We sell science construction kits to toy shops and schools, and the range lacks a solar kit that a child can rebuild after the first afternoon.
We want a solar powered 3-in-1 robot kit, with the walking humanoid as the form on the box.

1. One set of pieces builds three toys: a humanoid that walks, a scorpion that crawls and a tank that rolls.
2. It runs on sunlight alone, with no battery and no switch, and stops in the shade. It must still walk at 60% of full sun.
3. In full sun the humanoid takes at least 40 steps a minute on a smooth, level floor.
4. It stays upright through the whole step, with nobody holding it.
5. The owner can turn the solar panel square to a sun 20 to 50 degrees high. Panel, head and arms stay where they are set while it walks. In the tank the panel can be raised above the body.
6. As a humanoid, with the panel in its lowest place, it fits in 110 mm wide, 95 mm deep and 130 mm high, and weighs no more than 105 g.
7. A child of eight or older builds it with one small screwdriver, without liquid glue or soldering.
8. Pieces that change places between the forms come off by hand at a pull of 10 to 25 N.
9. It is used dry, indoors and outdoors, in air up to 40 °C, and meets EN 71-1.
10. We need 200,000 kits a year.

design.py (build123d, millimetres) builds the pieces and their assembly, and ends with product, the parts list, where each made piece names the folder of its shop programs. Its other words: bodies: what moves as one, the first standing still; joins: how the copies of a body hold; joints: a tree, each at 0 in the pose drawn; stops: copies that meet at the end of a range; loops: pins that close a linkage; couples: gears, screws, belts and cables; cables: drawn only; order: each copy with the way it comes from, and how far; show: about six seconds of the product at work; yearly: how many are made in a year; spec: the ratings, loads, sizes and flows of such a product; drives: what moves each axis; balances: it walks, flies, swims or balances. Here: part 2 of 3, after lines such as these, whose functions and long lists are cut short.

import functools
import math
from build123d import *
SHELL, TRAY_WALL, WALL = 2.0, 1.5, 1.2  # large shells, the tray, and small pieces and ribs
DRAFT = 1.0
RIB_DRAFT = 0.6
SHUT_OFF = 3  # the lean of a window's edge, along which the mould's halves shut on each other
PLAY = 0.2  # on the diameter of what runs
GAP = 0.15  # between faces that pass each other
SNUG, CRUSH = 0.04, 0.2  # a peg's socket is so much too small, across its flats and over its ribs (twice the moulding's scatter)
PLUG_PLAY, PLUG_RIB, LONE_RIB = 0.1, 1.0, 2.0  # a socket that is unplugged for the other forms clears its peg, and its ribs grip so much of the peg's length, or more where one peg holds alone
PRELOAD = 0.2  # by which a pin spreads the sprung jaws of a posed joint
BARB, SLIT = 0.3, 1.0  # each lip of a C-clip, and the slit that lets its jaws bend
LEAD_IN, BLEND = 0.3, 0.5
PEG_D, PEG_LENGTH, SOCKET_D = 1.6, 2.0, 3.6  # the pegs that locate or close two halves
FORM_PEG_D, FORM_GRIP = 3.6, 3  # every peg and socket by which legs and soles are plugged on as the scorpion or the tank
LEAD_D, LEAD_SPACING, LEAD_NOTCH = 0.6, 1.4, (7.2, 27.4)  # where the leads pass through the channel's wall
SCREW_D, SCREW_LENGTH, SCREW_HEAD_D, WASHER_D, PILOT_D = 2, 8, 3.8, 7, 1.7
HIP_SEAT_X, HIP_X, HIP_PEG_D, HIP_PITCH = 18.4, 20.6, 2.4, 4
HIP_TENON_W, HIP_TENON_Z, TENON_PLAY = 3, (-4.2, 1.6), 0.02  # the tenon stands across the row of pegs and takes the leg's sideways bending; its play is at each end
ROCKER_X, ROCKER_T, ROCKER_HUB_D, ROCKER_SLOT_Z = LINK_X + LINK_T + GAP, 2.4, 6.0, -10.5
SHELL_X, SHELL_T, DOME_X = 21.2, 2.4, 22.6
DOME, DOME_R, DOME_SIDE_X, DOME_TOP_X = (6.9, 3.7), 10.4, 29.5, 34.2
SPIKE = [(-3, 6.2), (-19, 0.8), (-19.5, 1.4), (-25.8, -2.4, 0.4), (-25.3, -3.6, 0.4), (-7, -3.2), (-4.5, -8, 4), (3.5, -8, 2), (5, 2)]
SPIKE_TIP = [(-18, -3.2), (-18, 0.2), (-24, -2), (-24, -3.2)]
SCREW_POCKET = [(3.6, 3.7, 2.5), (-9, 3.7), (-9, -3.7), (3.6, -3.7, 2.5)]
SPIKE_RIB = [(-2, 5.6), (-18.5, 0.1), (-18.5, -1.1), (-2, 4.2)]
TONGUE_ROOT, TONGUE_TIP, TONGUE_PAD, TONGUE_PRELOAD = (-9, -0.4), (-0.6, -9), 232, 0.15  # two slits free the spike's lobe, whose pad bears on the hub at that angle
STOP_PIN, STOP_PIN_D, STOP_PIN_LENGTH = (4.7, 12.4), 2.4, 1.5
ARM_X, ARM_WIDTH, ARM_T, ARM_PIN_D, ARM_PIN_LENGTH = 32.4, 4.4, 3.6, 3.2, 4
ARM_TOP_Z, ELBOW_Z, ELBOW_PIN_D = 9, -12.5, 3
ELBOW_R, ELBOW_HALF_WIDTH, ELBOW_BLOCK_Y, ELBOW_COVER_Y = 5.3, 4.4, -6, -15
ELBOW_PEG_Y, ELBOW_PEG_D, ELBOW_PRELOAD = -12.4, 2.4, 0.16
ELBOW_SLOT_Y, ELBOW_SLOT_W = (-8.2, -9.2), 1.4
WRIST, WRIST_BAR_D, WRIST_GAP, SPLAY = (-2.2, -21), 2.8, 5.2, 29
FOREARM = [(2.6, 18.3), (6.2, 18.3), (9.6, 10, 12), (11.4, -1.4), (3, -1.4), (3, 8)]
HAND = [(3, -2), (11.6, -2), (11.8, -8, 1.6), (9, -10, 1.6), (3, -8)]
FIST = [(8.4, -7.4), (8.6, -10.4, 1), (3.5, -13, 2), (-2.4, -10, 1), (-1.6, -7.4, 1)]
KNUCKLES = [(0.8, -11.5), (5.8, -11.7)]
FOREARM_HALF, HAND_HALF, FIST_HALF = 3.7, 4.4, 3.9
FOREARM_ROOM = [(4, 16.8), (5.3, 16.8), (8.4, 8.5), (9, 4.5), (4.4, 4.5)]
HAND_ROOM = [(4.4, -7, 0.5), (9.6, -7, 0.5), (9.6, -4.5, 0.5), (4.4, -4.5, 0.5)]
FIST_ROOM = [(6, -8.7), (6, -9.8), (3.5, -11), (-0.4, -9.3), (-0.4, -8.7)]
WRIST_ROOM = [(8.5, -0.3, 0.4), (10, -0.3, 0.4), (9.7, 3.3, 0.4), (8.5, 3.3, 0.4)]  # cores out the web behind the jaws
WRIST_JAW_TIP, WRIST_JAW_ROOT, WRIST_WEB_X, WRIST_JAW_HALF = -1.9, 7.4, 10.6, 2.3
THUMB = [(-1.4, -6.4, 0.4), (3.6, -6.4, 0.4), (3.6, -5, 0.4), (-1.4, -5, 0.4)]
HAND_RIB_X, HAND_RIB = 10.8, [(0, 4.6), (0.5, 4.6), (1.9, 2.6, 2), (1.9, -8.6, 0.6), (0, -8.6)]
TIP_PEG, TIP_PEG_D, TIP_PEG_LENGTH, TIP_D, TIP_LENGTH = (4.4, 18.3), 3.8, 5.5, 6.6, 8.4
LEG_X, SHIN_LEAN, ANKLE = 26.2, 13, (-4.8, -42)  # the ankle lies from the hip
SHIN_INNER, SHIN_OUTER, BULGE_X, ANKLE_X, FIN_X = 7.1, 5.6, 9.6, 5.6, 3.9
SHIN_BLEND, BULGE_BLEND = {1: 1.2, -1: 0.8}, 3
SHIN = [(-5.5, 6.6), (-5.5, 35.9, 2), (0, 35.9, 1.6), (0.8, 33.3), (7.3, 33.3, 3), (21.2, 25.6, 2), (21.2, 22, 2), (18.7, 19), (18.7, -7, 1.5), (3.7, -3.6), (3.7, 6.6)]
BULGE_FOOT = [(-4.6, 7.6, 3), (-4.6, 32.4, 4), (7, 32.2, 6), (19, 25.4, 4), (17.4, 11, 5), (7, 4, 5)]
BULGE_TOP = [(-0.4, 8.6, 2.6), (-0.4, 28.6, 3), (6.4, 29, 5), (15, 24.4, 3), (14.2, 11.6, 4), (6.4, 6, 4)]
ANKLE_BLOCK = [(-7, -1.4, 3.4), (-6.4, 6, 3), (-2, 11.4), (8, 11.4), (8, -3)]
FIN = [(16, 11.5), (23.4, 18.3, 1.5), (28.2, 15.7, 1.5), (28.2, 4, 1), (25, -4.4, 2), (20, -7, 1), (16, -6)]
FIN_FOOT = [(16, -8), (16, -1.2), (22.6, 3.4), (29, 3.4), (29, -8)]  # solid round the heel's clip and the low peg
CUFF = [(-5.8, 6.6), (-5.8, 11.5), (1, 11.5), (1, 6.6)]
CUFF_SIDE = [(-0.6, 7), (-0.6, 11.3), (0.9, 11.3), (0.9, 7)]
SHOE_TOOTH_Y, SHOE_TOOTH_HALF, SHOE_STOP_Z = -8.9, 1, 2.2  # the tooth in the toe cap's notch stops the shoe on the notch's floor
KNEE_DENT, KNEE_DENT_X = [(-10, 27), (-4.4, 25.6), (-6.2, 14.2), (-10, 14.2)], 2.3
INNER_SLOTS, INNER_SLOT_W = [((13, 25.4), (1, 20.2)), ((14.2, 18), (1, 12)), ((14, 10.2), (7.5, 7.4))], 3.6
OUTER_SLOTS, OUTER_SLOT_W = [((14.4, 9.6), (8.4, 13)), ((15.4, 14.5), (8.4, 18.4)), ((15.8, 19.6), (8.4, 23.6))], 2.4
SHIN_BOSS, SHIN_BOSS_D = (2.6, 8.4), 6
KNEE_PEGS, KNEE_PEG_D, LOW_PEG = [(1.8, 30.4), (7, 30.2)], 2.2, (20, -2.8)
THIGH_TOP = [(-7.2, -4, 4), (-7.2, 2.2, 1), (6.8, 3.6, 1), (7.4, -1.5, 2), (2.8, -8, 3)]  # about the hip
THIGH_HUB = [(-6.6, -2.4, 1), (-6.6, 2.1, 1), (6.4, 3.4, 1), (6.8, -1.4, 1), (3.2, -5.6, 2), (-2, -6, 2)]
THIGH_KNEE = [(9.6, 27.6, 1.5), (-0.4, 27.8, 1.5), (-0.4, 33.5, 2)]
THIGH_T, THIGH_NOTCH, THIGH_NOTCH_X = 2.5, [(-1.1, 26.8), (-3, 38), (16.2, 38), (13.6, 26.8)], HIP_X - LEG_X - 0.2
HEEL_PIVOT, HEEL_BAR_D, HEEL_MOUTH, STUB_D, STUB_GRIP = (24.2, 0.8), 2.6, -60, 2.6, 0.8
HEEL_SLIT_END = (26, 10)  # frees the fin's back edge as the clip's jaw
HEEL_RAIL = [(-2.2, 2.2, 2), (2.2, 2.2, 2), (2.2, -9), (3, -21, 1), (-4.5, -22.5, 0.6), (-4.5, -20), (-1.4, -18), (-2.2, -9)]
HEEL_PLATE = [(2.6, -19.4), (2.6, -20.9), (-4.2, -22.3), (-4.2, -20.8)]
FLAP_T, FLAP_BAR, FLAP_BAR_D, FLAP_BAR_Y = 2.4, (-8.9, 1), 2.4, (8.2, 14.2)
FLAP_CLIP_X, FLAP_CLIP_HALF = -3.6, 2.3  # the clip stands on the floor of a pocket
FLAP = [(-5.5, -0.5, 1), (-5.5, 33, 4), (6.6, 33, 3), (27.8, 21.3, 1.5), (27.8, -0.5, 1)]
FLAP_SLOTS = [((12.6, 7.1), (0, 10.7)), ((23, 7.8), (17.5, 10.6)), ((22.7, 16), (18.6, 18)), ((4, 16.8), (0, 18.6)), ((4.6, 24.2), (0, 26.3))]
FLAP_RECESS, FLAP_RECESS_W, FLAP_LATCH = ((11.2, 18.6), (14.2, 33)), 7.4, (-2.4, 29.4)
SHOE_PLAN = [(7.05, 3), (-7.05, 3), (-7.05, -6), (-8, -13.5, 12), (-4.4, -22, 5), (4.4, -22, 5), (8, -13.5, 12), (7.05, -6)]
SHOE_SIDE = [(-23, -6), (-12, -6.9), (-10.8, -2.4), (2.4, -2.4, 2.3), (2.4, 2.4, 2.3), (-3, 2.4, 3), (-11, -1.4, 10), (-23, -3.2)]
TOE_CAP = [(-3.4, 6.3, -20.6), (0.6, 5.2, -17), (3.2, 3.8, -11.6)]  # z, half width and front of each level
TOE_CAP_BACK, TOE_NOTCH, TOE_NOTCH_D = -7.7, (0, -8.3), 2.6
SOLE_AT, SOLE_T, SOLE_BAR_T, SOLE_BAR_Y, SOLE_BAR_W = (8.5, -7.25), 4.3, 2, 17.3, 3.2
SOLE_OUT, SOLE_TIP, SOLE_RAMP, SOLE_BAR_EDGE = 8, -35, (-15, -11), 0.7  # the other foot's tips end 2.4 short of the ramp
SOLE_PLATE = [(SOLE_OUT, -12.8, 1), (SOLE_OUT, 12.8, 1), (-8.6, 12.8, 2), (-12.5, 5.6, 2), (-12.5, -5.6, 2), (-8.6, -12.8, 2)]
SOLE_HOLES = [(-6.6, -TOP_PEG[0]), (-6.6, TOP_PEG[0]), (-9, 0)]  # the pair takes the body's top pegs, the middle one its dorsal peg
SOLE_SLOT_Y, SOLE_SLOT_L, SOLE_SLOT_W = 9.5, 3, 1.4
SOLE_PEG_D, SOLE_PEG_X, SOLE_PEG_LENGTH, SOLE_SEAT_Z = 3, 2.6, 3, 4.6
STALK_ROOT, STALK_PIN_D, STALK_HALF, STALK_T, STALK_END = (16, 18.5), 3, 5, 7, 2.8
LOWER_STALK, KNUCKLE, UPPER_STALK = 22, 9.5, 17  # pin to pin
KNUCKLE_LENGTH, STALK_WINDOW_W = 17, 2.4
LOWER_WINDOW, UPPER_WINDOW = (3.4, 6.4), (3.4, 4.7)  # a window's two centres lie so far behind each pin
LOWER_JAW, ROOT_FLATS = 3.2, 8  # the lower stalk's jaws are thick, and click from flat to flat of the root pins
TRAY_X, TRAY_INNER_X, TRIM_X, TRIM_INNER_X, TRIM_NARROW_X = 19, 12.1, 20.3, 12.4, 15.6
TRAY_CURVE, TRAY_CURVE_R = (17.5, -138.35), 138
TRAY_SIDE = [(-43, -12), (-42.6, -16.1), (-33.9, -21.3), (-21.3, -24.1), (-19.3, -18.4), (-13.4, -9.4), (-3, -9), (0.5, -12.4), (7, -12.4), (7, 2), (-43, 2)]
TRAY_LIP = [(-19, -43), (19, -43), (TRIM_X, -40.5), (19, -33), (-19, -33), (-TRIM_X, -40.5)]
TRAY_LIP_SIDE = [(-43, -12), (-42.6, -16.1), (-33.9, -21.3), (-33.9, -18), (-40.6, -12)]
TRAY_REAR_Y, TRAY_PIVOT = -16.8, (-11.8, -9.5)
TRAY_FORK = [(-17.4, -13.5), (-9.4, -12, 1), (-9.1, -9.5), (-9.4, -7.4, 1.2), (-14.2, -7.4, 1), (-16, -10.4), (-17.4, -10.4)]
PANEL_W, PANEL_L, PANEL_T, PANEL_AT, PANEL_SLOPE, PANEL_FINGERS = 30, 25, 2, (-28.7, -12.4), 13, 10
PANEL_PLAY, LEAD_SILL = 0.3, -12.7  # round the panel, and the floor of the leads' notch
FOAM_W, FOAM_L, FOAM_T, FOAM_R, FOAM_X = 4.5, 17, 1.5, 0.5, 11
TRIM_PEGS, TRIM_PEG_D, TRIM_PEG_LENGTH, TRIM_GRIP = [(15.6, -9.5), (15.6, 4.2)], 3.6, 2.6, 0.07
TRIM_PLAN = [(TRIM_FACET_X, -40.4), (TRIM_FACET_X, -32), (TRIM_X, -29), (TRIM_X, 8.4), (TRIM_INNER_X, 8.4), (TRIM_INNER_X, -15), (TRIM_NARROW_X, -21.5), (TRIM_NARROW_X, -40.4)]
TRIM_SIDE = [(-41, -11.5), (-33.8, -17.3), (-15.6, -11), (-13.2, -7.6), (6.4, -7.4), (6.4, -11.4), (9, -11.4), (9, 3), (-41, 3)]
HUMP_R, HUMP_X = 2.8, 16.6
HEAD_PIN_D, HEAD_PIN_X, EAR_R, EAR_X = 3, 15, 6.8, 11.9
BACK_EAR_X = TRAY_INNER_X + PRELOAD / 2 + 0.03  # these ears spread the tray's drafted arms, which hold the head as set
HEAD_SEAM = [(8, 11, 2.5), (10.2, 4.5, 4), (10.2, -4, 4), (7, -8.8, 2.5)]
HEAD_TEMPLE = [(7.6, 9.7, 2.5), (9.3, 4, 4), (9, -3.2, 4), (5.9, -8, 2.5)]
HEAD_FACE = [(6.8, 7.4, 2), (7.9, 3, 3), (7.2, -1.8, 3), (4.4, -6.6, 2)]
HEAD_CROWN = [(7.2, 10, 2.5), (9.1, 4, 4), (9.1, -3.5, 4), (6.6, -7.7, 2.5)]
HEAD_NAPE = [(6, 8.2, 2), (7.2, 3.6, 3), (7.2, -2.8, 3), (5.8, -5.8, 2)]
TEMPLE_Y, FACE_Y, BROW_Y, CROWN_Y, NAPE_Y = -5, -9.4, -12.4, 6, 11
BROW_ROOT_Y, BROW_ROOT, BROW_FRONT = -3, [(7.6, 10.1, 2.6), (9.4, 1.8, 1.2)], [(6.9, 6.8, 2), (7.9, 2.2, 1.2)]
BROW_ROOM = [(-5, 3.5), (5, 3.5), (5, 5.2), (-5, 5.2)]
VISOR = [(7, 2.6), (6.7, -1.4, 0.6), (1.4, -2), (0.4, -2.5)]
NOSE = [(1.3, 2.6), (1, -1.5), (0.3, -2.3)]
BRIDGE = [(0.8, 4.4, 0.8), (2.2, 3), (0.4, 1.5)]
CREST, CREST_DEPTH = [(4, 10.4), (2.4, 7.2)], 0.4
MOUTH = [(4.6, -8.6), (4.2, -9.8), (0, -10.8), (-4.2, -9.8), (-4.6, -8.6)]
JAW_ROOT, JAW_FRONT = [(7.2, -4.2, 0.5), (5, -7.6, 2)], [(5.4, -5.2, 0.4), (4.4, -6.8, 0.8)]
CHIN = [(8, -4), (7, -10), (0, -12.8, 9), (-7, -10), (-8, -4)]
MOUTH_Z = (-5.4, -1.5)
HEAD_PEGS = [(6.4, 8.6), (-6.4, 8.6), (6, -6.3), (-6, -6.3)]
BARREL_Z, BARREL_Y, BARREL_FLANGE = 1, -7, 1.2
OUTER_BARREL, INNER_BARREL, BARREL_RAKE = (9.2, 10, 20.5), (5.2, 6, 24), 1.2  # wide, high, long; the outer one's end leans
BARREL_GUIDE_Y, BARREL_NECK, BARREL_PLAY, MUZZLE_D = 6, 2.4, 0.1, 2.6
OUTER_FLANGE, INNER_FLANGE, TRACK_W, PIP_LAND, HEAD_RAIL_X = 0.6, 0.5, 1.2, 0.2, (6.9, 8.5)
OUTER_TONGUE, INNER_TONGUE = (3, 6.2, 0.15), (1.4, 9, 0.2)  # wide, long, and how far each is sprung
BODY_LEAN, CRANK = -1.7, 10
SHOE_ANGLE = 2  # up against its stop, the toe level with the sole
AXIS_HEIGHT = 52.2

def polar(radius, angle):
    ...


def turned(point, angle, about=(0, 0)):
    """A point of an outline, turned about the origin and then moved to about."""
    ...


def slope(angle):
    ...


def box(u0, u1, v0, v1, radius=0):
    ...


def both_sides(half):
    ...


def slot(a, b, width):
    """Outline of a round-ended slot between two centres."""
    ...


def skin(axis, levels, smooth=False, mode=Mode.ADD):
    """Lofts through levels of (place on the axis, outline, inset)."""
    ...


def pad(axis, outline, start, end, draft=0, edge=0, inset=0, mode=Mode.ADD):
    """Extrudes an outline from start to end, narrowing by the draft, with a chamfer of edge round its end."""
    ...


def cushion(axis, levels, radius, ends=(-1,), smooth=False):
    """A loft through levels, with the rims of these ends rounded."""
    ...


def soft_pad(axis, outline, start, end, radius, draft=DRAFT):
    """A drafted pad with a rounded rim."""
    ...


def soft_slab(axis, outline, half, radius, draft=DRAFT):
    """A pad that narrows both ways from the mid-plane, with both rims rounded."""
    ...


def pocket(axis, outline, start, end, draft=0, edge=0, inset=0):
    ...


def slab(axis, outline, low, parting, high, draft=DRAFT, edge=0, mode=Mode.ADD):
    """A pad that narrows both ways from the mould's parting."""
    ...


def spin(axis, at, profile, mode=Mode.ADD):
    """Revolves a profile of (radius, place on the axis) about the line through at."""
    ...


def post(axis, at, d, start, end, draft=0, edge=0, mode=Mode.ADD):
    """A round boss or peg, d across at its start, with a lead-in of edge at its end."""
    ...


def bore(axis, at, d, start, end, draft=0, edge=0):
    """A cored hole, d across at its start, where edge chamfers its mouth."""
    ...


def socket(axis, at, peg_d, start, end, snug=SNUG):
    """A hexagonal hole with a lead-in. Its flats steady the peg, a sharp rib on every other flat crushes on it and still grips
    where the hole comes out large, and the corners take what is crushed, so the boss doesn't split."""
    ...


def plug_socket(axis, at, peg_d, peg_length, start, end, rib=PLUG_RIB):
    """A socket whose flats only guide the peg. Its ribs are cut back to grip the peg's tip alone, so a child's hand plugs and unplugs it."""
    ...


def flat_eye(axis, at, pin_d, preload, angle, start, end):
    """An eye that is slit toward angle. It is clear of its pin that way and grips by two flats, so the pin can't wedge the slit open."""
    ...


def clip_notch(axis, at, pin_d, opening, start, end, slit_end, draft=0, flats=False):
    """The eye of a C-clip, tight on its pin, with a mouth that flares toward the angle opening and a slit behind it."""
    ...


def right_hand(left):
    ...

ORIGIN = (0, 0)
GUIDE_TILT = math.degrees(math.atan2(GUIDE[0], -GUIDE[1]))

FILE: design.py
@functools.cache
def make_left_shoulder():
    """Hollow dome with the slot for the upper arm, on a plate that runs out into a spike."""
    floor = ARM_X - ARM_WIDTH / 2
    arm_slot = box(DOME[0] - ARM_T / 2 - 0.2, DOME[0] + ARM_T / 2 + 0.2, -10, ARM_TOP_Z + 1.2, 0.6)

    def dome(wall, start):
        r = DOME_R - wall
        return [(0, start), (r, start), (r - 0.3, DOME_SIDE_X + 1.6 - wall * 0.7, 3.6 - wall), (4, DOME_TOP_X - wall, 12), (0, DOME_TOP_X - wall)]

    with BuildPart() as part:
        spin("X", DOME, dome(0, DOME_X))
        pocket("X", SCREW_POCKET, SHELL_X + SHELL_T, DOME_TOP_X + 1, -DRAFT)
        pocket("X", arm_slot, floor, DOME_TOP_X + 1, -DRAFT)
        pad("X", SPIKE, SHELL_X, SHELL_X + SHELL_T, DRAFT)
        pad("X", SPIKE_TIP, SHELL_X + SHELL_T - 0.5, SHELL_X + SHELL_T + 0.8, 12, inset=0.1)
        pad("X", SPIKE_RIB, SHELL_X + SHELL_T - 0.5, SHELL_X + SHELL_T + 0.6, 3)
        with BuildPart(mode=Mode.SUBTRACT):
            spin("X", DOME, dome(SHELL, SHELL_X - 1))
            pocket("X", SCREW_POCKET, SHELL_X - 1, DOME_TOP_X, -DRAFT, inset=-WALL + 0.1)
            pocket("X", arm_slot, floor - WALL, DOME_TOP_X, -DRAFT, inset=-WALL)
            bore("X", (DOME[0], 0), ARM_PIN_D + 2.2, floor, floor - ARM_PIN_LENGTH, DRAFT)
            bore("X", STOP_PIN, STOP_PIN_D + 0.2, SHELL_X - 1, DOME_TOP_X, -DRAFT)
        post("X", STOP_PIN, STOP_PIN_D, DOME_X, DOME_X - STOP_PIN_LENGTH, edge=0.1)
        socket("X", (DOME[0], 0), ARM_PIN_D, floor, floor - ARM_PIN_LENGTH)
        # a flat on the sprung lobe presses the rocker's hub against the far side of the eye with 3 N, and holds the arm as set
        flat = ROCKER_HUB_D / 2 - TONGUE_PRELOAD
        with BuildPart(mode=Mode.SUBTRACT):
            post("X", polar(PLAY / 2, TONGUE_PAD), ROCKER_HUB_D + PLAY, SHELL_X, SHELL_X + SHELL_T)
            pocket("X", [turned(p, TONGUE_PAD) for p in box(flat, ROCKER_HUB_D, -ROCKER_HUB_D, ROCKER_HUB_D)], SHELL_X, SHELL_X + SHELL_T)
        bore("X", ORIGIN, ROCKER_HUB_D + 2 * LEAD_IN, SHELL_X, SHELL_X + 0.5, 45)
        pocket("X", slot((0, TONGUE_ROOT[1]), TONGUE_ROOT, SLIT), SHELL_X, SHELL_X + SHELL_T)
        pocket("X", slot(ORIGIN, TONGUE_TIP, SLIT), SHELL_X, DOME_TOP_X, -RIB_DRAFT)
        pocket("X", box(TONGUE_ROOT[0], TONGUE_TIP[0] / 2, TONGUE_TIP[1], 0), SHELL_X + SHELL_T, DOME_TOP_X)
    return part.part


def make_right_shoulder():
    return right_hand(make_left_shoulder())


def make_upper_arm():
    """Lies in the shoulder's slot on its side pin; the cross pin at its foot is the elbow."""
    half = ARM_WIDTH / 2
    outline = [(-half, ARM_TOP_Z), (0.4, ARM_TOP_Z, 1), (half, 3, 10), (half, ELBOW_Z - 2), (-half, ELBOW_Z - 2)]
    with BuildPart() as part:
        soft_slab("Y", outline, ARM_T / 2, BLEND)
        pocket("Y", slot((0, ELBOW_Z + 3.6), (0, -5), 1.8), -ARM_T, ARM_T)
        post("X", ORIGIN, ARM_PIN_D, -half + 0.5, -half - ARM_PIN_LENGTH, edge=LEAD_IN)
        for side in (1, -1):
            post("X", (0, ELBOW_Z), ELBOW_PIN_D, 0, side * ELBOW_HALF_WIDTH, edge=LEAD_IN)
    return part.part


def elbow_half(side):
    """Cheek and hollow block of one half of the elbow, lying to side x."""
    face, cheek = side * ELBOW_HALF_WIDTH, side * (ARM_WIDTH / 2 + GAP)
    block = box(ELBOW_COVER_Y, ELBOW_BLOCK_Y, -ELBOW_R + 0.6, ELBOW_R - 0.6, 1)
    with BuildPart() as part:
        soft_pad("X", block, 0, face, 0.7)
        spin("X", ORIGIN, [(0, cheek), (ELBOW_R, cheek), (ELBOW_R - 0.05, face, 0.9), (0, face)])
        soft_pad("X", box(ELBOW_BLOCK_Y - 2, 0, -ELBOW_R + 0.8, ELBOW_R - 0.8), cheek, face, 0.7)
        with BuildPart(mode=Mode.SUBTRACT):
            pad("X", block, 0, face - side * WALL, DRAFT, inset=WALL)
            bore("X", (ELBOW_PEG_Y, 0), ELBOW_PEG_D + 2, 0, face, -DRAFT)
        pocket("X", slot(*((y, 0) for y in ELBOW_SLOT_Y), ELBOW_SLOT_W), 0, face)
        if side > 0:
            bore("X", ORIGIN, ELBOW_PIN_D + PLAY, cheek, face, edge=0.2)
        else:
            flat_eye("X", ORIGIN, ELBOW_PIN_D, ELBOW_PRELOAD, 0, cheek, face)
            bore("X", ORIGIN, ELBOW_PIN_D + 0.4, cheek, cheek - 0.4, 45)
    return part.part


def make_elbow_link():
    """The inner half, slit from its eye to the slot in its block, so that two long jaws grip the elbow's pin. Two prongs carry the bar that the forearm clips on."""
    prong = [(-ELBOW_HALF_WIDTH, ELBOW_COVER_Y + 1), (0, ELBOW_COVER_Y + 1), (0, WRIST[1] - 2.9), (-2.8, WRIST[1] - 2.8, 1.5), (-ELBOW_HALF_WIDTH, WRIST[1] - 1.5, 1)]
    with BuildPart() as part:
        add(elbow_half(-1))
        pocket("X", slot((ELBOW_R + 1, 0), (ELBOW_SLOT_Y[0], 0), SLIT), 0, -ELBOW_HALF_WIDTH, -RIB_DRAFT)
        for side in (1, -1):
            with BuildPart():
                pad("X", box(2 * WRIST[1], 0, side * WRIST_GAP / 2, side * (WRIST_GAP / 2 + 1.5)), 0, -ELBOW_HALF_WIDTH, DRAFT)
                pad("Z", prong, -ELBOW_R, ELBOW_R, mode=Mode.INTERSECT)
        post("Z", WRIST, WRIST_BAR_D, -WRIST_GAP / 2 - 0.5, WRIST_GAP / 2 + 0.5)
        post("X", (ELBOW_PEG_Y, 0), ELBOW_PEG_D, 0, PEG_LENGTH + 0.6, edge=LEAD_IN)
    return part.part


def make_elbow_cover():
    with BuildPart() as part:
        add(elbow_half(1))
        socket("X", (ELBOW_PEG_Y, 0), ELBOW_PEG_D, 0, ELBOW_HALF_WIDTH - WALL)
    return part.part


@functools.cache
def make_left_forearm():
    """About its clip: cored from below, with a fist in front and the peg for the rubber tip behind. The clip is the wrist: it turns stiffly on the elbow link's bar."""
    with BuildPart() as part:
        soft_slab("Z", FOREARM, FOREARM_HALF, 1.3, 2)
        soft_slab("Z", HAND, HAND_HALF, 1.1, 2)
        soft_slab("Z", FIST, FIST_HALF, 0.7, 2)
        for at in KNUCKLES:
            pocket("Z", slot(at, (at[0], at[1] - 2), 0.7), -FIST_HALF, FIST_HALF)
        # the jaws stand free in a window, long enough to spring back from the bar
        high, gap = WRIST_GAP / 2 - 0.1, WRIST_JAW_HALF - WALL
        pad("Z", box(WRIST_JAW_ROOT - 1, WRIST_WEB_X, -WRIST_JAW_HALF, WRIST_JAW_HALF), -high, high)
        slab("Z", box(0, WRIST_JAW_ROOT, -WRIST_JAW_HALF - SLIT, WRIST_JAW_HALF + SLIT, 0.45), -2 * high, 0, 2 * high, -RIB_DRAFT, mode=Mode.SUBTRACT)
        pad("Z", box(WRIST_JAW_TIP, WRIST_JAW_ROOT + 1, -WRIST_JAW_HALF, WRIST_JAW_HALF, 0.6), -high, high)
        clip_notch("Z", ORIGIN, WRIST_BAR_D, 180, -WRIST_GAP, WRIST_GAP, (WRIST_BAR_D, 0))
        pocket("Z", box(0, WRIST_JAW_ROOT - 0.2, -gap, gap, 0.9), -high, high)
        pad("Z", THUMB, -1.5, 1.5)
        spin("Y", (HAND_RIB_X, 0), HAND_RIB)
        post("Y", (TIP_PEG[0], 0), TIP_PEG_D, TIP_PEG[1] - 1, TIP_PEG[1] + TIP_PEG_LENGTH, edge=LEAD_IN)
        for room, half in ((FOREARM_ROOM, FOREARM_HALF), (WRIST_ROOM, high), (HAND_ROOM, HAND_HALF), (FIST_ROOM, FIST_HALF)):
            pocket("Z", room, -HAND_HALF, half - WALL, DRAFT)
    return part.part


def make_right_forearm():
    return right_hand(make_left_forearm())


def make_rubber_tip():
    r = TIP_D / 2
    with BuildPart() as part:
        spin("Y", ORIGIN, [(0, 0), (r, 0), (r - 0.1, TIP_LENGTH, r - 0.4), (0, TIP_LENGTH)])
        bore("Y", ORIGIN, TIP_PEG_D - 2 * CRUSH, 0, TIP_PEG_LENGTH + 0.8, edge=LEAD_IN)
    return part.part


# ---------------------------------------------------------------- legs
def in_leg(point):
    """A place on the shin, measured from the hip of the upright leg."""
    return turned(point, SHIN_LEAN, ANKLE)


@functools.cache
def make_left_thigh():
    """Plate with a hub for the leg link's tenon and pegs. The mortise slides closely on the tenon's ends, which take the bending, and the pegs hold the leg on."""
    mortise = [turned(p, GUIDE_TILT) for p in box(-HIP_TENON_W / 2 - 0.05, HIP_TENON_W / 2 + 0.05, HIP_TENON_Z[0] - TENON_PLAY, HIP_TENON_Z[1] + TENON_PLAY, 0.6)]
    knee = [in_leg(p) for p in KNEE_PEGS]
    outline = [*THIGH_TOP, *map(in_leg, THIGH_KNEE)]
    with BuildPart() as part:
        soft_pad("X", outline, HIP_X, HIP_X + THIGH_T, BLEND)
        pad("X", THIGH_HUB, HIP_X, HIP_SEAT_X, DRAFT)
        pocket("X", mortise, HIP_SEAT_X, HIP_X + THIGH_T, RIB_DRAFT)
        pocket("X", mortise, HIP_SEAT_X, HIP_SEAT_X + 0.4, 45, inset=-LEAD_IN)
        for side in (1, -1):
            plug_socket("X", turned((side * HIP_PITCH, 0), GUIDE_TILT), HIP_PEG_D, HIP_X + THIGH_T - HIP_SEAT_X, HIP_SEAT_X, HIP_X + THIGH_T)
        for at in knee:
            socket("X", at, KNEE_PEG_D, HIP_X, HIP_X + THIGH_T)
    return part.part


def make_right_thigh():
    return right_hand(make_left_thigh())


def shin_form(side, wall=0):
    """One half of the left shin as a solid, inner (-1) or outer (1); with a wall, the room inside it."""
    depth = SHIN_OUTER if side > 0 else SHIN_INNER
    with BuildPart() as part:
        for outline, end, radius in ((SHIN, depth, SHIN_BLEND[side]), (ANKLE_BLOCK, ANKLE_X, BLEND), (FIN, FIN_X, BLEND)):
            if wall:
                pad("X", outline, 0, side * (end - wall), DRAFT, inset=wall)
            else:
                soft_pad("X", outline, 0, side * end, radius)
        if wall:
            pad("X", box(-3.4, 4, 4, 10), 0, side * (ANKLE_X - wall - 0.2), DRAFT)
        if side > 0:
            cushion("X", [(SHIN_OUTER - 1 - wall, BULGE_FOOT, wall), (BULGE_X - wall, BULGE_TOP, wall / 2)], BULGE_BLEND - wall)
    return part.part


def shin_half(side):
    """The shell that both halves share: cuff, knee dent, the shoe's hole and stop, the heel's clip and a peg for the sole."""
    seat = SOLE_AT[1] + SOLE_SEAT_Z
    with BuildPart() as sole_peg:
        post("Z", (side * SOLE_PEG_X, SOLE_AT[0]), SOLE_PEG_D, seat + 1, seat - SOLE_PEG_LENGTH, edge=LEAD_IN)
    with BuildPart() as part:
        add(shin_form(side))
        soft_pad("X", CUFF, 0, side * (SHIN_OUTER - 0.4), 1)
        if side > 0:
            skin("X", [(SHIN_OUTER - 1.5, CUFF, 0.1), (BULGE_X + 0.2, CUFF_SIDE, 0)])
        tooth = box(SHOE_TOOTH_Y, ANKLE_BLOCK[1][0], SHOE_STOP_Z, SHOE_STOP_Z + 1.6, 0.2)
        pad("X", [turned(p, SHOE_ANGLE - SHIN_LEAN) for p in tooth], 0, side * SHOE_TOOTH_HALF)
        with BuildPart(mode=Mode.SUBTRACT):
            add(shin_form(side, SHELL))
            pocket("X", [(y + SHELL, z) for y, z in KNEE_DENT], 0, side * (BULGE_X + 1), -DRAFT, inset=-0.1)
            pocket("X", slot(HEEL_PIVOT, HEEL_SLIT_END, SLIT + 2 * WALL), 0, side * FIN_X, -RIB_DRAFT)
            pocket("X", FIN_FOOT, 0, side * BULGE_X, -RIB_DRAFT)
            if side > 0:
                bore("X", SHIN_BOSS, SHIN_BOSS_D, BULGE_X - 4, BULGE_X, -DRAFT)
        pocket("X", KNEE_DENT, 0, side * KNEE_DENT_X, SHUT_OFF)
        add(sole_peg.part, rotation=(-SHIN_LEAN, 0, 0))
        clip_notch("X", HEEL_PIVOT, HEEL_BAR_D, HEEL_MOUTH, 0, side * FIN_X, HEEL_SLIT_END, RIB_DRAFT)
        bore("X", ORIGIN, STUB_D + PLAY, side * ANKLE_X, 0)
    return part.part


@functools.cache
def make_left_inner_shin():
    thigh_x, face = HIP_X - LEG_X, -SHIN_INNER
    with BuildPart() as part:
        add(shin_half(-1))
        pocket("X", THIGH_NOTCH, 0, THIGH_NOTCH_X, SHUT_OFF)
        for a, b in INNER_SLOTS:
            pocket("X", slot(a, b, INNER_SLOT_W), face, face + 2 * WALL)
        for at in KNEE_PEGS:
            post("X", at, KNEE_PEG_D + 1.2, face + WALL / 2, thigh_x)
            post("X", at, KNEE_PEG_D, thigh_x, thigh_x + THIGH_T, edge=0.2)
            post("X", at, PEG_D, thigh_x + THIGH_T, thigh_x + THIGH_T + PEG_LENGTH, edge=LEAD_IN)
        post("X", LOW_PEG, PEG_D, 0, PEG_LENGTH, edge=LEAD_IN)
        # hinge clip of the side panel, whose jaws rise from a pocket, and the socket for the panel's latch
        clip = box(*FLAP_BAR_Y, FLAP_BAR[1] - FLAP_CLIP_HALF, FLAP_BAR[1] + FLAP_CLIP_HALF)
        pad("X", [(SHIN[-1][0] + 1, 5.4), (SHIN[-3][0] - 1, 5.4), (SHIN[-3][0] - 1, -5.6), (SHIN[-1][0] + 1, -2.6)], face + WALL, FLAP_CLIP_X + WALL, DRAFT)
        pocket("X", clip, face, FLAP_CLIP_X, DRAFT, inset=-SLIT)
        pad("X", clip, FLAP_CLIP_X, FLAP_BAR[0] - 1.7, RIB_DRAFT, LEAD_IN)
        clip_notch("Y", FLAP_BAR, FLAP_BAR_D, 180, *FLAP_BAR_Y, (FLAP_CLIP_X - SLIT / 2 - 0.1, FLAP_BAR[1]))
        socket("X", FLAP_LATCH, PEG_D, face, face + SHELL + 0.1)
    return part.part


@functools.cache
def make_left_outer_shin():
    thigh_x = HIP_X + THIGH_T - LEG_X
    with BuildPart() as part:
        add(shin_half(1))
        with BuildPart():
            for at in KNEE_PEGS:
                post("X", at, SOCKET_D, 0, BULGE_X, -RIB_DRAFT)
            add(shin_form(1, WALL / 2), mode=Mode.INTERSECT)
        for at in KNEE_PEGS:
            post("X", at, SOCKET_D - 0.2, 0, thigh_x, RIB_DRAFT)
            socket("X", at, PEG_D, thigh_x, thigh_x + PEG_LENGTH + 0.5)
            bore("X", at, PEG_D - 0.2, thigh_x, SHIN_OUTER - SHELL, RIB_DRAFT)
        socket("X", LOW_PEG, PEG_D, 0, PEG_LENGTH + 0.6)
        for a, b in OUTER_SLOTS:
            pocket("X", slot(a, b, OUTER_SLOT_W), SHIN_OUTER - SHELL - 0.1, BULGE_X + 1, -DRAFT)
        # in the tank the legs change sides, and this socket goes on the side peg's cap
        post("X", SHIN_BOSS, SHIN_BOSS_D, BULGE_X - 4, BULGE_X + 1, DRAFT, LEAD_IN)
        plug_socket("X", SHIN_BOSS, FORM_PEG_D, FORM_GRIP, BULGE_X + 1, BULGE_X + 1 - FORM_GRIP, LONE_RIB)
    return part.part


def make_right_inner_shin():
    return right_hand(make_left_inner_shin())


def make_right_outer_shin():
    return right_hand(make_left_outer_shin())


@functools.cache
def make_left_side_panel():
    """Slotted flap, hinged and latched on the inner side of the shin, with a recess for the guide ring."""
    back, face = -SHIN_INNER, -SHIN_INNER - FLAP_T
    recess = slot(*FLAP_RECESS, FLAP_RECESS_W)
    with BuildPart() as part:
        soft_pad("X", FLAP, back, face, 0.8)
        with BuildPart(mode=Mode.SUBTRACT):
            pad("X", FLAP, back, face + SHELL, DRAFT, inset=SHELL)
            pocket("X", recess, back, face, inset=-WALL)
            bore("X", FLAP_LATCH, PEG_D + 1, back, face)
        pocket("X", recess, face, back - WALL)
        for a, b in FLAP_SLOTS:
            pocket("X", slot(a, b, INNER_SLOT_W), face, back)
        # hinge bar between two lugs; the lower edge is bevelled to swing clear of the shin
        for y, way in zip(FLAP_BAR_Y, (-1, 1)):
            pad("X", box(y + way * GAP, y + way * (GAP + 1.6), FLAP_BAR[1] - 1.3, FLAP_BAR[1] + 1.8), back, FLAP_BAR[0] - 1.5)
        pocket("X", box(FLAP_BAR_Y[0] - GAP, FLAP_BAR_Y[1] + GAP, -2, FLAP_BAR[1] + FLAP_CLIP_HALF + 0.8), face, back)
        pocket("Y", [(back, FLAP_BAR[1] + 0.2), (back - 2, FLAP_BAR[1] - 2.2), (back, FLAP_BAR[1] - 2.2)], FLAP[0][0] - 1, FLAP[-1][0] + 1)
        post("Y", FLAP_BAR, FLAP_BAR_D, FLAP_BAR_Y[0] - WALL, FLAP_BAR_Y[1] + WALL)
        post("X", FLAP_LATCH, PEG_D, back, back + SHELL, edge=LEAD_IN)
    return part.part


def make_right_side_panel():
    return right_hand(make_left_side_panel())


def toe_cap(wall=0):
    levels = []
    for k, (z, half, front) in enumerate(TOE_CAP):
        nose = min(half, (TOE_CAP_BACK - front) * 0.8) * 0.9
        outline = [(half, TOE_CAP_BACK + 3 * wall), (-half, TOE_CAP_BACK + 3 * wall), (-half * 0.95, front, nose), (half * 0.95, front, nose)]
        levels.append((z - wall * (0.1, 0.5, 1)[k], outline, wall * (1.2, 1.1, 0.7)[k]))
    return levels


def make_shoe():
    """U-shaped shell whose two arms snap over the ankle; their collars rub on it and hold the shoe as set. A load on the toe bears on the shin's tooth."""
    low, high, arm = SHOE_SIDE[1][1], SHOE_SIDE[4][1], ANKLE_X + GAP
    with BuildPart() as part:
        pad("Z", SHOE_PLAN, low, high, DRAFT)
        pad("X", SHOE_SIDE, -10, 10, mode=Mode.INTERSECT)
        skin("Z", toe_cap(), smooth=True)
        pocket("Z", SHOE_PLAN, low - 0.1, TOE_CAP[0][0] - 0.1, DRAFT, inset=WALL)
        skin("Z", toe_cap(WALL), smooth=True, mode=Mode.SUBTRACT)
        pocket("X", [SHOE_SIDE[1], SHOE_SIDE[2], (0, SHOE_SIDE[2][1]), (0, low)], -10, 10)
        post("Z", TOE_NOTCH, TOE_NOTCH_D + 2 * WALL, SHOE_STOP_Z + 0.2, SHOE_STOP_Z - WALL, DRAFT)
        pocket("Z", box(-arm, arm, TOE_CAP_BACK - 0.1, 5), TOE_CAP[-1][0] + 1, low)
        bore("Z", TOE_NOTCH, TOE_NOTCH_D, TOE_CAP[-1][0] + 1, SHOE_STOP_Z)
        for side in (1, -1):
            post("X", ORIGIN, STUB_D + 1.6, side * (arm + 0.5), side * (ANKLE_X - PRELOAD / 2))
            post("X", ORIGIN, STUB_D, side * (arm + 0.5), side * (ANKLE_X - STUB_GRIP), edge=LEAD_IN)
    return part.part


def make_heel():
    """The claw's second jaw: two rails on a bar that clips into the shin's fin."""
    rail = FIN_X + GAP
    with BuildPart() as part:
        for side in (1, -1):
            pad("X", HEEL_RAIL, side * rail, side * (rail + WALL))
        post("X", ORIGIN, HEEL_BAR_D, -rail, rail)
        pad("X", HEEL_PLATE, -rail, rail)
    return part.part

def make_sole():
    """Plate with two bars that reach in under the body and pass over those of the other foot."""
    with BuildPart() as part:
        soft_pad("Z", SOLE_PLATE, 0, SOLE_T, 0.7, 2)
        for side in (1, -1):
            y = side * SOLE_BAR_Y
            with BuildPart():
                pad("Z", box(SOLE_RAMP[0], SOLE_OUT, y - SOLE_BAR_W / 2, y + SOLE_BAR_W / 2, 1), 0, SOLE_T - 0.4, 8)
                pocket("Y", [(SOLE_RAMP[0], SOLE_BAR_T - SOLE_BAR_EDGE), (SOLE_RAMP[1], SOLE_T), (SOLE_RAMP[0], SOLE_T)], y - SOLE_BAR_W, y + SOLE_BAR_W)
            # the bar is chamfered all round, so the other foot's bar rides over it if they touch
            pad("Z", box(SOLE_TIP, SOLE_RAMP[1] + 2, y - SOLE_BAR_W / 2, y + SOLE_BAR_W / 2, 1.2), 0, SOLE_BAR_T, 8, edge=SOLE_BAR_EDGE)
            pad("Z", [(SOLE_OUT - 0.5, y), (SOLE_RAMP[1] - 1, y), (-7.5, side * 12), (SOLE_OUT - 0.5, side * 12)], 0, SOLE_BAR_T, DRAFT)
        with BuildPart(mode=Mode.SUBTRACT):
            pad("Z", SOLE_PLATE, 0, SOLE_T - SHELL, 2, inset=SHELL)
            pocket("Z", slot((-SOLE_PEG_X, 0), (SOLE_PEG_X, 0), SOLE_PEG_D + 2.4), SOLE_SEAT_Z - SOLE_PEG_LENGTH - 0.4, SOLE_T)
            for at in SOLE_HOLES:
                bore("Z", at, FORM_PEG_D + 2.4, 0, SOLE_T, -DRAFT)
        # the shin's two pegs go home until it stands on this seat, so the foot has no play
        pad("Z", box(-SOLE_PEG_X - 2.8, SOLE_PEG_X + 2.8, -4, 4, 1), SOLE_T, SOLE_SEAT_Z)
        for side in (1, -1):
            plug_socket("Z", (side * SOLE_PEG_X, 0), SOLE_PEG_D, SOLE_PEG_LENGTH, SOLE_SEAT_Z, 0)
        for at in SOLE_HOLES:
            plug_socket("Z", at, FORM_PEG_D, FORM_GRIP, 0, FORM_GRIP, PLUG_RIB if at[1] else LONE_RIB)
            bore("Z", at, FORM_PEG_D + 0.9, SOLE_T, FORM_GRIP, DRAFT)
        for side in (1, -1):
            pocket("Z", slot((0, side * SOLE_SLOT_Y), (SOLE_SLOT_L, side * SOLE_SLOT_Y), SOLE_SLOT_W), SOLE_T, SOLE_T - SHELL - 0.1)
    return part.part


# ---------------------------------------------------------------- stalk
def stalk_half(length, windows, jaw, flats=False):
    """A channel with a C-clip at each end, and a window behind it that frees the jaws. Two of them, end for end, close round the leads."""
    half, wall = length / 2 + STALK_END, 1.1
    peg_z = length / 2 - windows[1] - STALK_WINDOW_W / 2 - 1.6
    with BuildPart() as part:
        pad("X", box(-STALK_T / 2, STALK_T / 2, -half, half, 0.5), 0, STALK_HALF, DRAFT, edge=LEAD_IN)
        with BuildPart(mode=Mode.SUBTRACT):
            pad("X", box(-STALK_T / 2 + wall, STALK_T / 2 - wall, -half - 1, half + 1), 0, STALK_HALF - jaw, DRAFT)
            bore("X", (0, peg_z), 2.4, 0, STALK_HALF, -RIB_DRAFT)
            bore("X", (0, -peg_z), 3, 0, STALK_HALF, -RIB_DRAFT)
        for side in (1, -1):
            window = [(0, side * (length / 2 - behind)) for behind in windows]
            pocket("X", box(-STALK_T, STALK_T, side * (length / 2 + 0.4), side * (half + 1)), 0, STALK_HALF - jaw, DRAFT)
            clip_notch("X", (0, side * length / 2), STALK_PIN_D, side * 90, STALK_HALF - jaw, STALK_HALF, window[0], flats=flats)
            pocket("X", slot(*window, STALK_WINDOW_W), STALK_HALF - jaw, STALK_HALF)
        post("X", (0, peg_z), PEG_D - 0.4, 0, -PEG_LENGTH, edge=0.2)
        socket("X", (0, -peg_z), PEG_D - 0.4, 0, PEG_LENGTH + 0.6)
    return part.part


def make_lower_stalk_half():
    return stalk_half(LOWER_STALK, LOWER_WINDOW, LOWER_JAW, flats=True)


def make_upper_stalk_half():
    return stalk_half(UPPER_STALK, UPPER_WINDOW, WALL)


def make_stalk_knuckle():
    inner = STALK_HALF + GAP
    with BuildPart() as part:
        for side in (1, -1):
            with BuildPart():
                slab("Y", box(side * inner, side * (inner + WALL), -KNUCKLE_LENGTH, KNUCKLE_LENGTH), -STALK_T / 2, 0, STALK_T / 2)
                pad("X", box(-STALK_T / 2 + 0.1, STALK_T / 2 - 0.1, -KNUCKLE_LENGTH / 2, KNUCKLE_LENGTH / 2, 3), -10, 10, mode=Mode.INTERSECT)
            post("X", (0, side * KNUCKLE / 2), STALK_PIN_D, -inner - WALL / 2, inner + WALL / 2)
    return part.part


# ---------------------------------------------------------------- panel carrier
def on_panel(along, up):
    """A place on the tray, measured from the middle of the panel's back."""
    return turned((along, up), PANEL_SLOPE, PANEL_AT)


def deck(y):
    """Height of the tray's curved rim."""
    return TRAY_CURVE[1] + math.sqrt(TRAY_CURVE_R**2 - (y - TRAY_CURVE[0]) ** 2)


def panel_relief():
    """Outline of what is cut from the tray's rear wall and arms to clear the panel."""
    ledge_y, ledge_z = on_panel(PANEL_L / 2 + PANEL_PLAY, -PANEL_PLAY)
    return [on_panel(0, -PANEL_PLAY), (ledge_y, ledge_z), (ledge_y - ledge_z * slope(SHUT_OFF), 0), (PANEL_AT[0], 0)]


def make_tray():
    """Open tub for the panel, with two hollow arms for the head and a bar for the stalk. Its inside corners are rounded with half the wall."""
    front, rear, bottom = TRAY_SIDE[0][0], TRAY_SIDE[8][0], TRAY_SIDE[3][1]
    cheek, neck_wall = STALK_HALF + GAP, TRAY_INNER_X + TRAY_WALL
    pads = [box(side * FOAM_X - FOAM_W / 2, side * FOAM_X + FOAM_W / 2, PANEL_AT[0] - FOAM_L / 2, PANEL_AT[0] + FOAM_L / 2, 2) for side in (1, -1)]

    def above_pads(drop):
        return [on_panel(u, v - FOAM_T - drop) for u, v, _ in box(-PANEL_L, PANEL_L, 0, PANEL_L)]

    with BuildPart() as part:
        pad("Z", box(-TRAY_X, TRAY_X, front - 2, rear), 0, bottom - 1, RIB_DRAFT)
        pad("X", TRAY_SIDE, -TRIM_X, TRIM_X, mode=Mode.INTERSECT)
        post("X", TRAY_CURVE, 2 * TRAY_CURVE_R, -TRIM_X, TRIM_X, mode=Mode.INTERSECT)
        with BuildPart():
            pad("Z", TRAY_LIP, TRAY_SIDE[0][1], bottom, 3)
            pad("X", TRAY_LIP_SIDE, -TRIM_X, TRIM_X, mode=Mode.INTERSECT)
        pocket("Z", box(-TRAY_INNER_X, TRAY_INNER_X, TRAY_REAR_Y, rear + 5), 0, bottom, -RIB_DRAFT)
        with BuildPart(mode=Mode.SUBTRACT) as room:
            pad("Z", box(-TRAY_X, TRAY_X, front + 0.1, rear), 0, bottom, RIB_DRAFT, inset=TRAY_WALL)
            pad("X", [*TRAY_SIDE[:-2], (rear, 5), (front, 5)], -TRIM_X, TRIM_X, inset=TRAY_WALL, mode=Mode.INTERSECT)
            pocket("Z", box(-neck_wall, neck_wall, TRAY_REAR_Y - TRAY_WALL, rear + 5, TRAY_WALL), 0, bottom, -RIB_DRAFT)
            for x, y in TRIM_PEGS:
                for side in (1, -1):
                    pocket("Z", box(side * TRAY_INNER_X, side * TRAY_X, y - 3, y + 3), 0, bottom, -RIB_DRAFT)
            fillet(room.edges().filter_by_position(Axis.Z, bottom, -GAP), TRAY_WALL / 2)
            with BuildPart(mode=Mode.SUBTRACT):
                for outline in pads:
                    pad("Z", outline, bottom, 0, DRAFT, inset=-WALL / 2)
                pocket("X", above_pads(0), -TRIM_X, TRIM_X)
            fillet(room.edges(Select.NEW), WALL / 2)
        # the pads are cored from below
        with BuildPart(mode=Mode.SUBTRACT) as cores:
            for outline in pads:
                pad("Z", [(x, min(y, TRAY_SIDE[3][0] - 0.6), r) for x, y, r in outline], bottom - 1, 0, DRAFT, inset=WALL / 2)
            pocket("X", above_pads(TRAY_WALL), -TRIM_X, TRIM_X)
            fillet(cores.edges(Select.NEW), TRAY_WALL / 2)
        # the rear wall stops under the panel
        pocket("X", panel_relief(), -PANEL_W / 2 - PANEL_PLAY, PANEL_W / 2 + PANEL_PLAY)
        # fork and bar for the stalk, and the notch for the leads
        for side in (1, -1):
            with BuildPart():
                slab("Z", box(side * cheek, side * (cheek + WALL), front, rear), bottom, TRAY_PIVOT[1], 0, RIB_DRAFT)
                pad("X", TRAY_FORK, -TRAY_X, TRAY_X, mode=Mode.INTERSECT)
        post("X", TRAY_PIVOT, STALK_PIN_D, -cheek - WALL / 2, cheek + WALL / 2)
        pocket("Z", box(-cheek, cheek, TRAY_REAR_Y - 2, TRAY_REAR_Y + 1), 0, LEAD_SILL)
        # the trims hold the head down, so their pegs are tight all round as well as on three ribs
        crush_rib = [((TRIM_PEG_D - CRUSH) / 2, 0), (TRIM_PEG_D / 2, -0.2), (TRIM_PEG_D / 2, 0.2)]
        for (x, y), (_, floor) in zip(TRIM_PEGS, (TRAY_SIDE[6], TRAY_SIDE[8])):
            for side in (1, -1):
                bore("Z", (side * x, y), TRIM_PEG_D - TRIM_GRIP, deck(y) + 0.4, deck(y) - TRIM_PEG_LENGTH, edge=0.4)
                for k in range(3):
                    pad("Z", [turned(p, 120 * k + 30, (side * x, y)) for p in crush_rib], deck(y) - TRIM_PEG_LENGTH, deck(y) - 0.6)
                bore("Z", (side * x, y), TRIM_PEG_D - 1, 0, floor + WALL, DRAFT)
    return part.part


@functools.cache
def make_left_trim():
    """Curved strip with a skirt; its hump caps the head's pin."""
    bottom = TRIM_SIDE[1][1]
    with BuildPart() as part:
        pad("Z", TRIM_PLAN, bottom, 3, RIB_DRAFT, inset=-0.15)
        post("X", TRAY_CURVE, 2 * (TRAY_CURVE_R + WALL), 0, TRIM_X + 1, mode=Mode.INTERSECT)
        fillet(part.faces().filter_by(GeomType.CYLINDER).sort_by(SortBy.AREA)[-1].edges(), 0.7)
        pad("X", TRIM_SIDE, 0, TRIM_X + 1, mode=Mode.INTERSECT)
        with BuildPart(mode=Mode.SUBTRACT):
            pad("Z", box(0, TRAY_X + 0.25, -45, TRAY_SIDE[8][0] + 0.25), bottom - 1, 1, RIB_DRAFT)
            post("X", TRAY_CURVE, 2 * TRAY_CURVE_R, -1, TRIM_X + 1, mode=Mode.INTERSECT)
        soft_pad("X", [(-HUMP_R, -1.4), (-HUMP_R, HUMP_R + 0.2, HUMP_R - 0.1), (HUMP_R, HUMP_R + 0.2, HUMP_R - 0.1), (HUMP_R, -0.8)], TRIM_INNER_X + 0.1, HUMP_X, 0.6, 0)
        pocket("X", slot(ORIGIN, (0, -4), HEAD_PIN_D + PLAY), TRAY_INNER_X - 1, HEAD_PIN_X + 0.3)
        for x, y in TRIM_PEGS:
            post("Z", (x, y), TRIM_PEG_D, deck(y) + WALL / 2, deck(y) - TRIM_PEG_LENGTH + 0.1, edge=LEAD_IN)
    return part.part


def make_right_trim():
    return right_hand(make_left_trim())


def make_solar_panel():
    """Cells under resin, 30 x 25, with their contact fingers and bus bar, and two solder pads on the back."""
    with BuildPart() as part:
        pad("Z", box(-PANEL_W / 2, PANEL_W / 2, -PANEL_L / 2, PANEL_L / 2, 0.8), 0, PANEL_T, edge=0.4)
        with Locations((-0.5, 0, PANEL_T)):
            with GridLocations(1, (PANEL_L - 4) / (PANEL_FINGERS - 1), 1, PANEL_FINGERS):
                Box(PANEL_W - 4, 0.35, 0.3)
        with Locations((PANEL_W / 2 - 2.5, 0, PANEL_T)):
            Box(1, PANEL_L - 3, 0.4)
        for side in (1, -1):
            post("Z", (side * LEAD_SPACING / 2, 0), 1, 0, -0.4)
    return part.part


def make_foam_strip():
    with BuildPart() as part:
        with BuildSketch():
            RectangleRounded(FOAM_W, FOAM_L, FOAM_R)
        extrude(amount=FOAM_T)
    return part.part


# ---------------------------------------------------------------- head
def head_form(way, wall=0):
    """The helmet (-1) or the back of the head (1) as a solid; with a wall, the room inside it."""
    rows = [(0, HEAD_SEAM), (CROWN_Y, HEAD_CROWN), (NAPE_Y - wall, HEAD_NAPE)] if way > 0 else [(0, HEAD_SEAM), (TEMPLE_Y, HEAD_TEMPLE), (FACE_Y + wall, HEAD_FACE)]
    levels = [(y, both_sides(half), wall) for y, half in rows]
    with BuildPart() as part:
        if wall:
            skin("Y", levels, smooth=True)
        else:
            cushion("Y", levels, 1, smooth=True)
    return part.part


def head_half(way):
    ear = BACK_EAR_X if way > 0 else EAR_X
    with BuildPart() as part:
        add(head_form(way))
        with BuildPart():
            spin("X", ORIGIN, [(0, -ear), (EAR_R - 2.4, -ear), (EAR_R, 2.4 - EAR_X), (EAR_R, EAR_X - 2.4), (EAR_R - 2.4, ear), (0, ear)])
            split(bisect_by=Plane.XZ, keep=Keep.BOTTOM if way > 0 else Keep.TOP)
        if way < 0:
            cushion("Y", [(BROW_ROOT_Y, both_sides(BROW_ROOT), 0), (BROW_Y, both_sides(BROW_FRONT), 0)], 0.9)
            with BuildPart():
                skin("Y", [(TEMPLE_Y - 1, both_sides(JAW_ROOT), 0), (BROW_Y, both_sides(JAW_FRONT), 0)])
                pad("Z", CHIN, -EAR_X, 0, mode=Mode.INTERSECT)
        with BuildPart(mode=Mode.SUBTRACT):
            add(head_form(way, WALL))
            if way < 0:
                pad("Y", BROW_ROOM, BARREL_Y, -NAPE_Y, DRAFT)
            for at in HEAD_PEGS:
                bore("Y", at, SOCKET_D - 0.2, 0, way * NAPE_Y, -RIB_DRAFT)
            # a cross of ribs stops the barrels in the helmet, and guides them in the back
            for rib in (box(-WALL / 2, WALL / 2, -EAR_X, EAR_X), box(-EAR_X, EAR_X, BARREL_Z - 0.9, BARREL_Z + 0.9)):
                pocket("Y", rib, BARREL_GUIDE_Y if way > 0 else BARREL_Y, way * NAPE_Y, -RIB_DRAFT)
    return part.part


def barrel_section(size, grow=0):
    return box(-size[0] / 2 - grow, size[0] / 2 + grow, BARREL_Z - size[1] / 2 - grow, BARREL_Z + size[1] / 2 + grow, 0.8 + grow)


def make_helmet():
    notch = (HEAD_PIN_D + PLAY / 2) / 2  # round the pins of the head's back
    with BuildPart() as part:
        add(head_half(-1))
        pad("Y", both_sides(VISOR), FACE_Y + 0.6, FACE_Y - 1, 3, edge=0.3)
        pad("Y", both_sides(NOSE), FACE_Y, FACE_Y - 2, 3, edge=0.2)
        pad("Y", both_sides(BRIDGE), FACE_Y - 0.5, BROW_Y - 0.3, 3, edge=0.15)
        pad("Z", MOUTH, *MOUTH_Z)
        with BuildPart(mode=Mode.SUBTRACT):
            pad("Y", both_sides(CREST), BROW_Y, TEMPLE_Y - 1, DRAFT)
            pocket("X", [(BROW_Y, 0), (BROW_Y, BROW_FRONT[0][1] - CREST_DEPTH), (BROW_ROOT_Y, BROW_ROOT[0][1] - CREST_DEPTH), (BROW_ROOT_Y, 0)], -EAR_X, EAR_X)
        for at in HEAD_PEGS:
            socket("Y", at, PEG_D - 0.2, 0, -PEG_LENGTH - 0.6)
        for side in (1, -1):
            pocket("X", box(-notch, notch, -notch, notch, 0.6), side * (EAR_X + 1), side * (EAR_X - 1.6))
    return part.part


def rail_level(side, y, outer, inset=0):
    """A section of one of the head's rails: its running face is straight, the others have draft."""
    face, grow = OUTER_BARREL[0] / 2 + OUTER_FLANGE - OUTER_TONGUE[2], (y - BARREL_Y) * slope(RIB_DRAFT)
    return y, box(side * face, side * (outer + grow), BARREL_Z - TRACK_W / 2 - grow, BARREL_Z + TRACK_W / 2 + grow), inset


def make_head_back():
    (narrow, wide), tip = HEAD_RAIL_X, BARREL_Y + 0.1
    with BuildPart() as part:
        add(head_half(1))
        pocket("Y", barrel_section(OUTER_BARREL, BARREL_PLAY), BARREL_GUIDE_Y - 1, NAPE_Y + 1)
        # two rails reach forward into the helmet; the outer barrel's tongues drag on them
        for side in (1, -1):
            skin("Y", [rail_level(side, y, wide) for y in (BARREL_GUIDE_Y + 0.1, 0)])
            skin("Y", [rail_level(side, 0, narrow), rail_level(side, tip + LEAD_IN, narrow), rail_level(side, tip, narrow, LEAD_IN)])
        for at in HEAD_PEGS:
            post("Y", at, PEG_D - 0.2, 0, -PEG_LENGTH, edge=LEAD_IN)
        for side in (1, -1):
            post("X", ORIGIN, HEAD_PIN_D, side * (EAR_X - 1.5), side * HEAD_PIN_X, edge=LEAD_IN)
    return part.part


def outer_slit(side):
    """Section of the slit above (1) or below (-1) the outer barrel's tongues."""
    edge = OUTER_TONGUE[0] / 2
    return box(-OUTER_BARREL[0], OUTER_BARREL[0], BARREL_Z + side * edge, BARREL_Z + side * (edge + SLIT))


def inner_slit(side):
    """Section of the slit beside the inner barrel's tongue."""
    return box(side * INNER_TONGUE[0] / 2, side * (INNER_BARREL[0] / 2 - WALL), BARREL_Z - INNER_BARREL[1] / 2 - 1, BARREL_Z)


def make_outer_barrel():
    """Slits free a tongue in each side, whose piece of flange drags on the head's rail with 1 N in all. Inside are two tracks for the inner barrel."""
    end, long = BARREL_Y + OUTER_BARREL[2], OUTER_TONGUE[1]
    top, bottom, track = BARREL_Z + OUTER_BARREL[1] / 2, BARREL_Z - OUTER_BARREL[1] / 2, INNER_BARREL[1] / 2 + INNER_FLANGE + 0.05
    with BuildPart() as part:
        pad("Y", barrel_section(OUTER_BARREL), BARREL_Y, end + BARREL_RAKE, RIB_DRAFT)
        pocket("X", [(end, top), (end + BARREL_RAKE, bottom), (end + 2, bottom), (end + 2, top)], -OUTER_BARREL[0], OUTER_BARREL[0])
        pad("Y", barrel_section(OUTER_BARREL, OUTER_FLANGE), BARREL_Y, BARREL_Y + BARREL_FLANGE, edge=0.2)
        with BuildPart(mode=Mode.SUBTRACT):
            pad("Y", barrel_section(INNER_BARREL, 0.8), BARREL_Y, end - BARREL_NECK, RIB_DRAFT)
            for side in (1, -1):
                pocket("Y", box(-TRACK_W / 2, TRACK_W / 2, BARREL_Z + side * track, BARREL_Z + side * OUTER_BARREL[1]), BARREL_Y, end)
        pocket("Y", barrel_section(INNER_BARREL, BARREL_PLAY), end - BARREL_NECK, end + BARREL_RAKE)
        for side in (1, -1):
            pocket("Y", outer_slit(side), BARREL_Y, BARREL_Y + long, RIB_DRAFT)
    return part.part


def make_inner_barrel():
    """Slits free a tongue in its underside, whose ramped pip drags on the outer barrel's track with a third of a newton."""
    end, (wide, long, sprung) = BARREL_Y + INNER_BARREL[2], INNER_TONGUE
    bottom, room = BARREL_Z - INNER_BARREL[1] / 2, INNER_BARREL[0] / 2 - WALL
    crest = bottom - INNER_FLANGE - 0.05 - sprung
    with BuildPart() as part:
        pad("Y", barrel_section(INNER_BARREL), BARREL_Y, end, RIB_DRAFT, edge=LEAD_IN)
        pad("Y", barrel_section(INNER_BARREL, INNER_FLANGE), BARREL_Y, BARREL_Y + BARREL_FLANGE)
        pad("X", [(BARREL_Y, bottom), (BARREL_Y, crest), (BARREL_Y + PIP_LAND, crest), (BARREL_Y + BARREL_FLANGE, bottom)], -wide / 2, wide / 2)
        post("Y", (0, BARREL_Z - 0.6), MUZZLE_D, end, end + 1.2, edge=0.2)
        pocket("Y", box(-room, room, bottom + wide, bottom + INNER_BARREL[1] - WALL), BARREL_Y, end - WALL, RIB_DRAFT)
        for side in (1, -1):
            pocket("Y", inner_slit(side), BARREL_Y, BARREL_Y + long, RIB_DRAFT)
    return part.part


# ---------------------------------------------------------------- screws
def tapping_screw(washer_d=0):
    """Cross-recessed pan head screw for plastics, 2 x 8."""
    seat, r = 0.4 * bool(washer_d), SCREW_HEAD_D / 2
    with BuildPart() as part:
        spin("Z", ORIGIN, [(0, -SCREW_LENGTH), (0.2, -SCREW_LENGTH), (SCREW_D / 2, 1.6 - SCREW_LENGTH), (SCREW_D / 2, 0), (r, 0), (r, seat + 1.6, 0.8), (0, seat + 1.6)])
        if washer_d:
            post("Z", ORIGIN, washer_d, 0, seat)
        with Locations((0, 0, seat + 1.6)):
            for angle in (0, 90):
                Box(2.2, 0.5, 1.8, rotation=(0, 0, angle), mode=Mode.SUBTRACT)
    return part.part


def make_body_screw():
    return tapping_screw()


def make_shoulder_screw():
    return tapping_screw(WASHER_D)


# ---------------------------------------------------------------- pose
def hinged(at, angle=0, x=0):
    """A frame at (y, z), turned about x: a positive angle tips its top forward."""
    return Pos(x, *at) * Rot(angle, 0, 0)


BODY = hinged((0, AXIS_HEIGHT), BODY_LEAN)
ABOUT_Z, ABOUT_Y = {1: Rot(0, 0, 0), -1: Rot(0, 0, 180)}, {1: Rot(0, 0, 0), -1: Rot(0, 180, 0)}  # turn a shared piece to the right side
SIDES = {1: "Left", -1: "Right"}
at_link, at_leg, at_shin, at_foot, at_rocker, at_shoulder, at_elbow, at_forearm = ({} for _ in range(8))
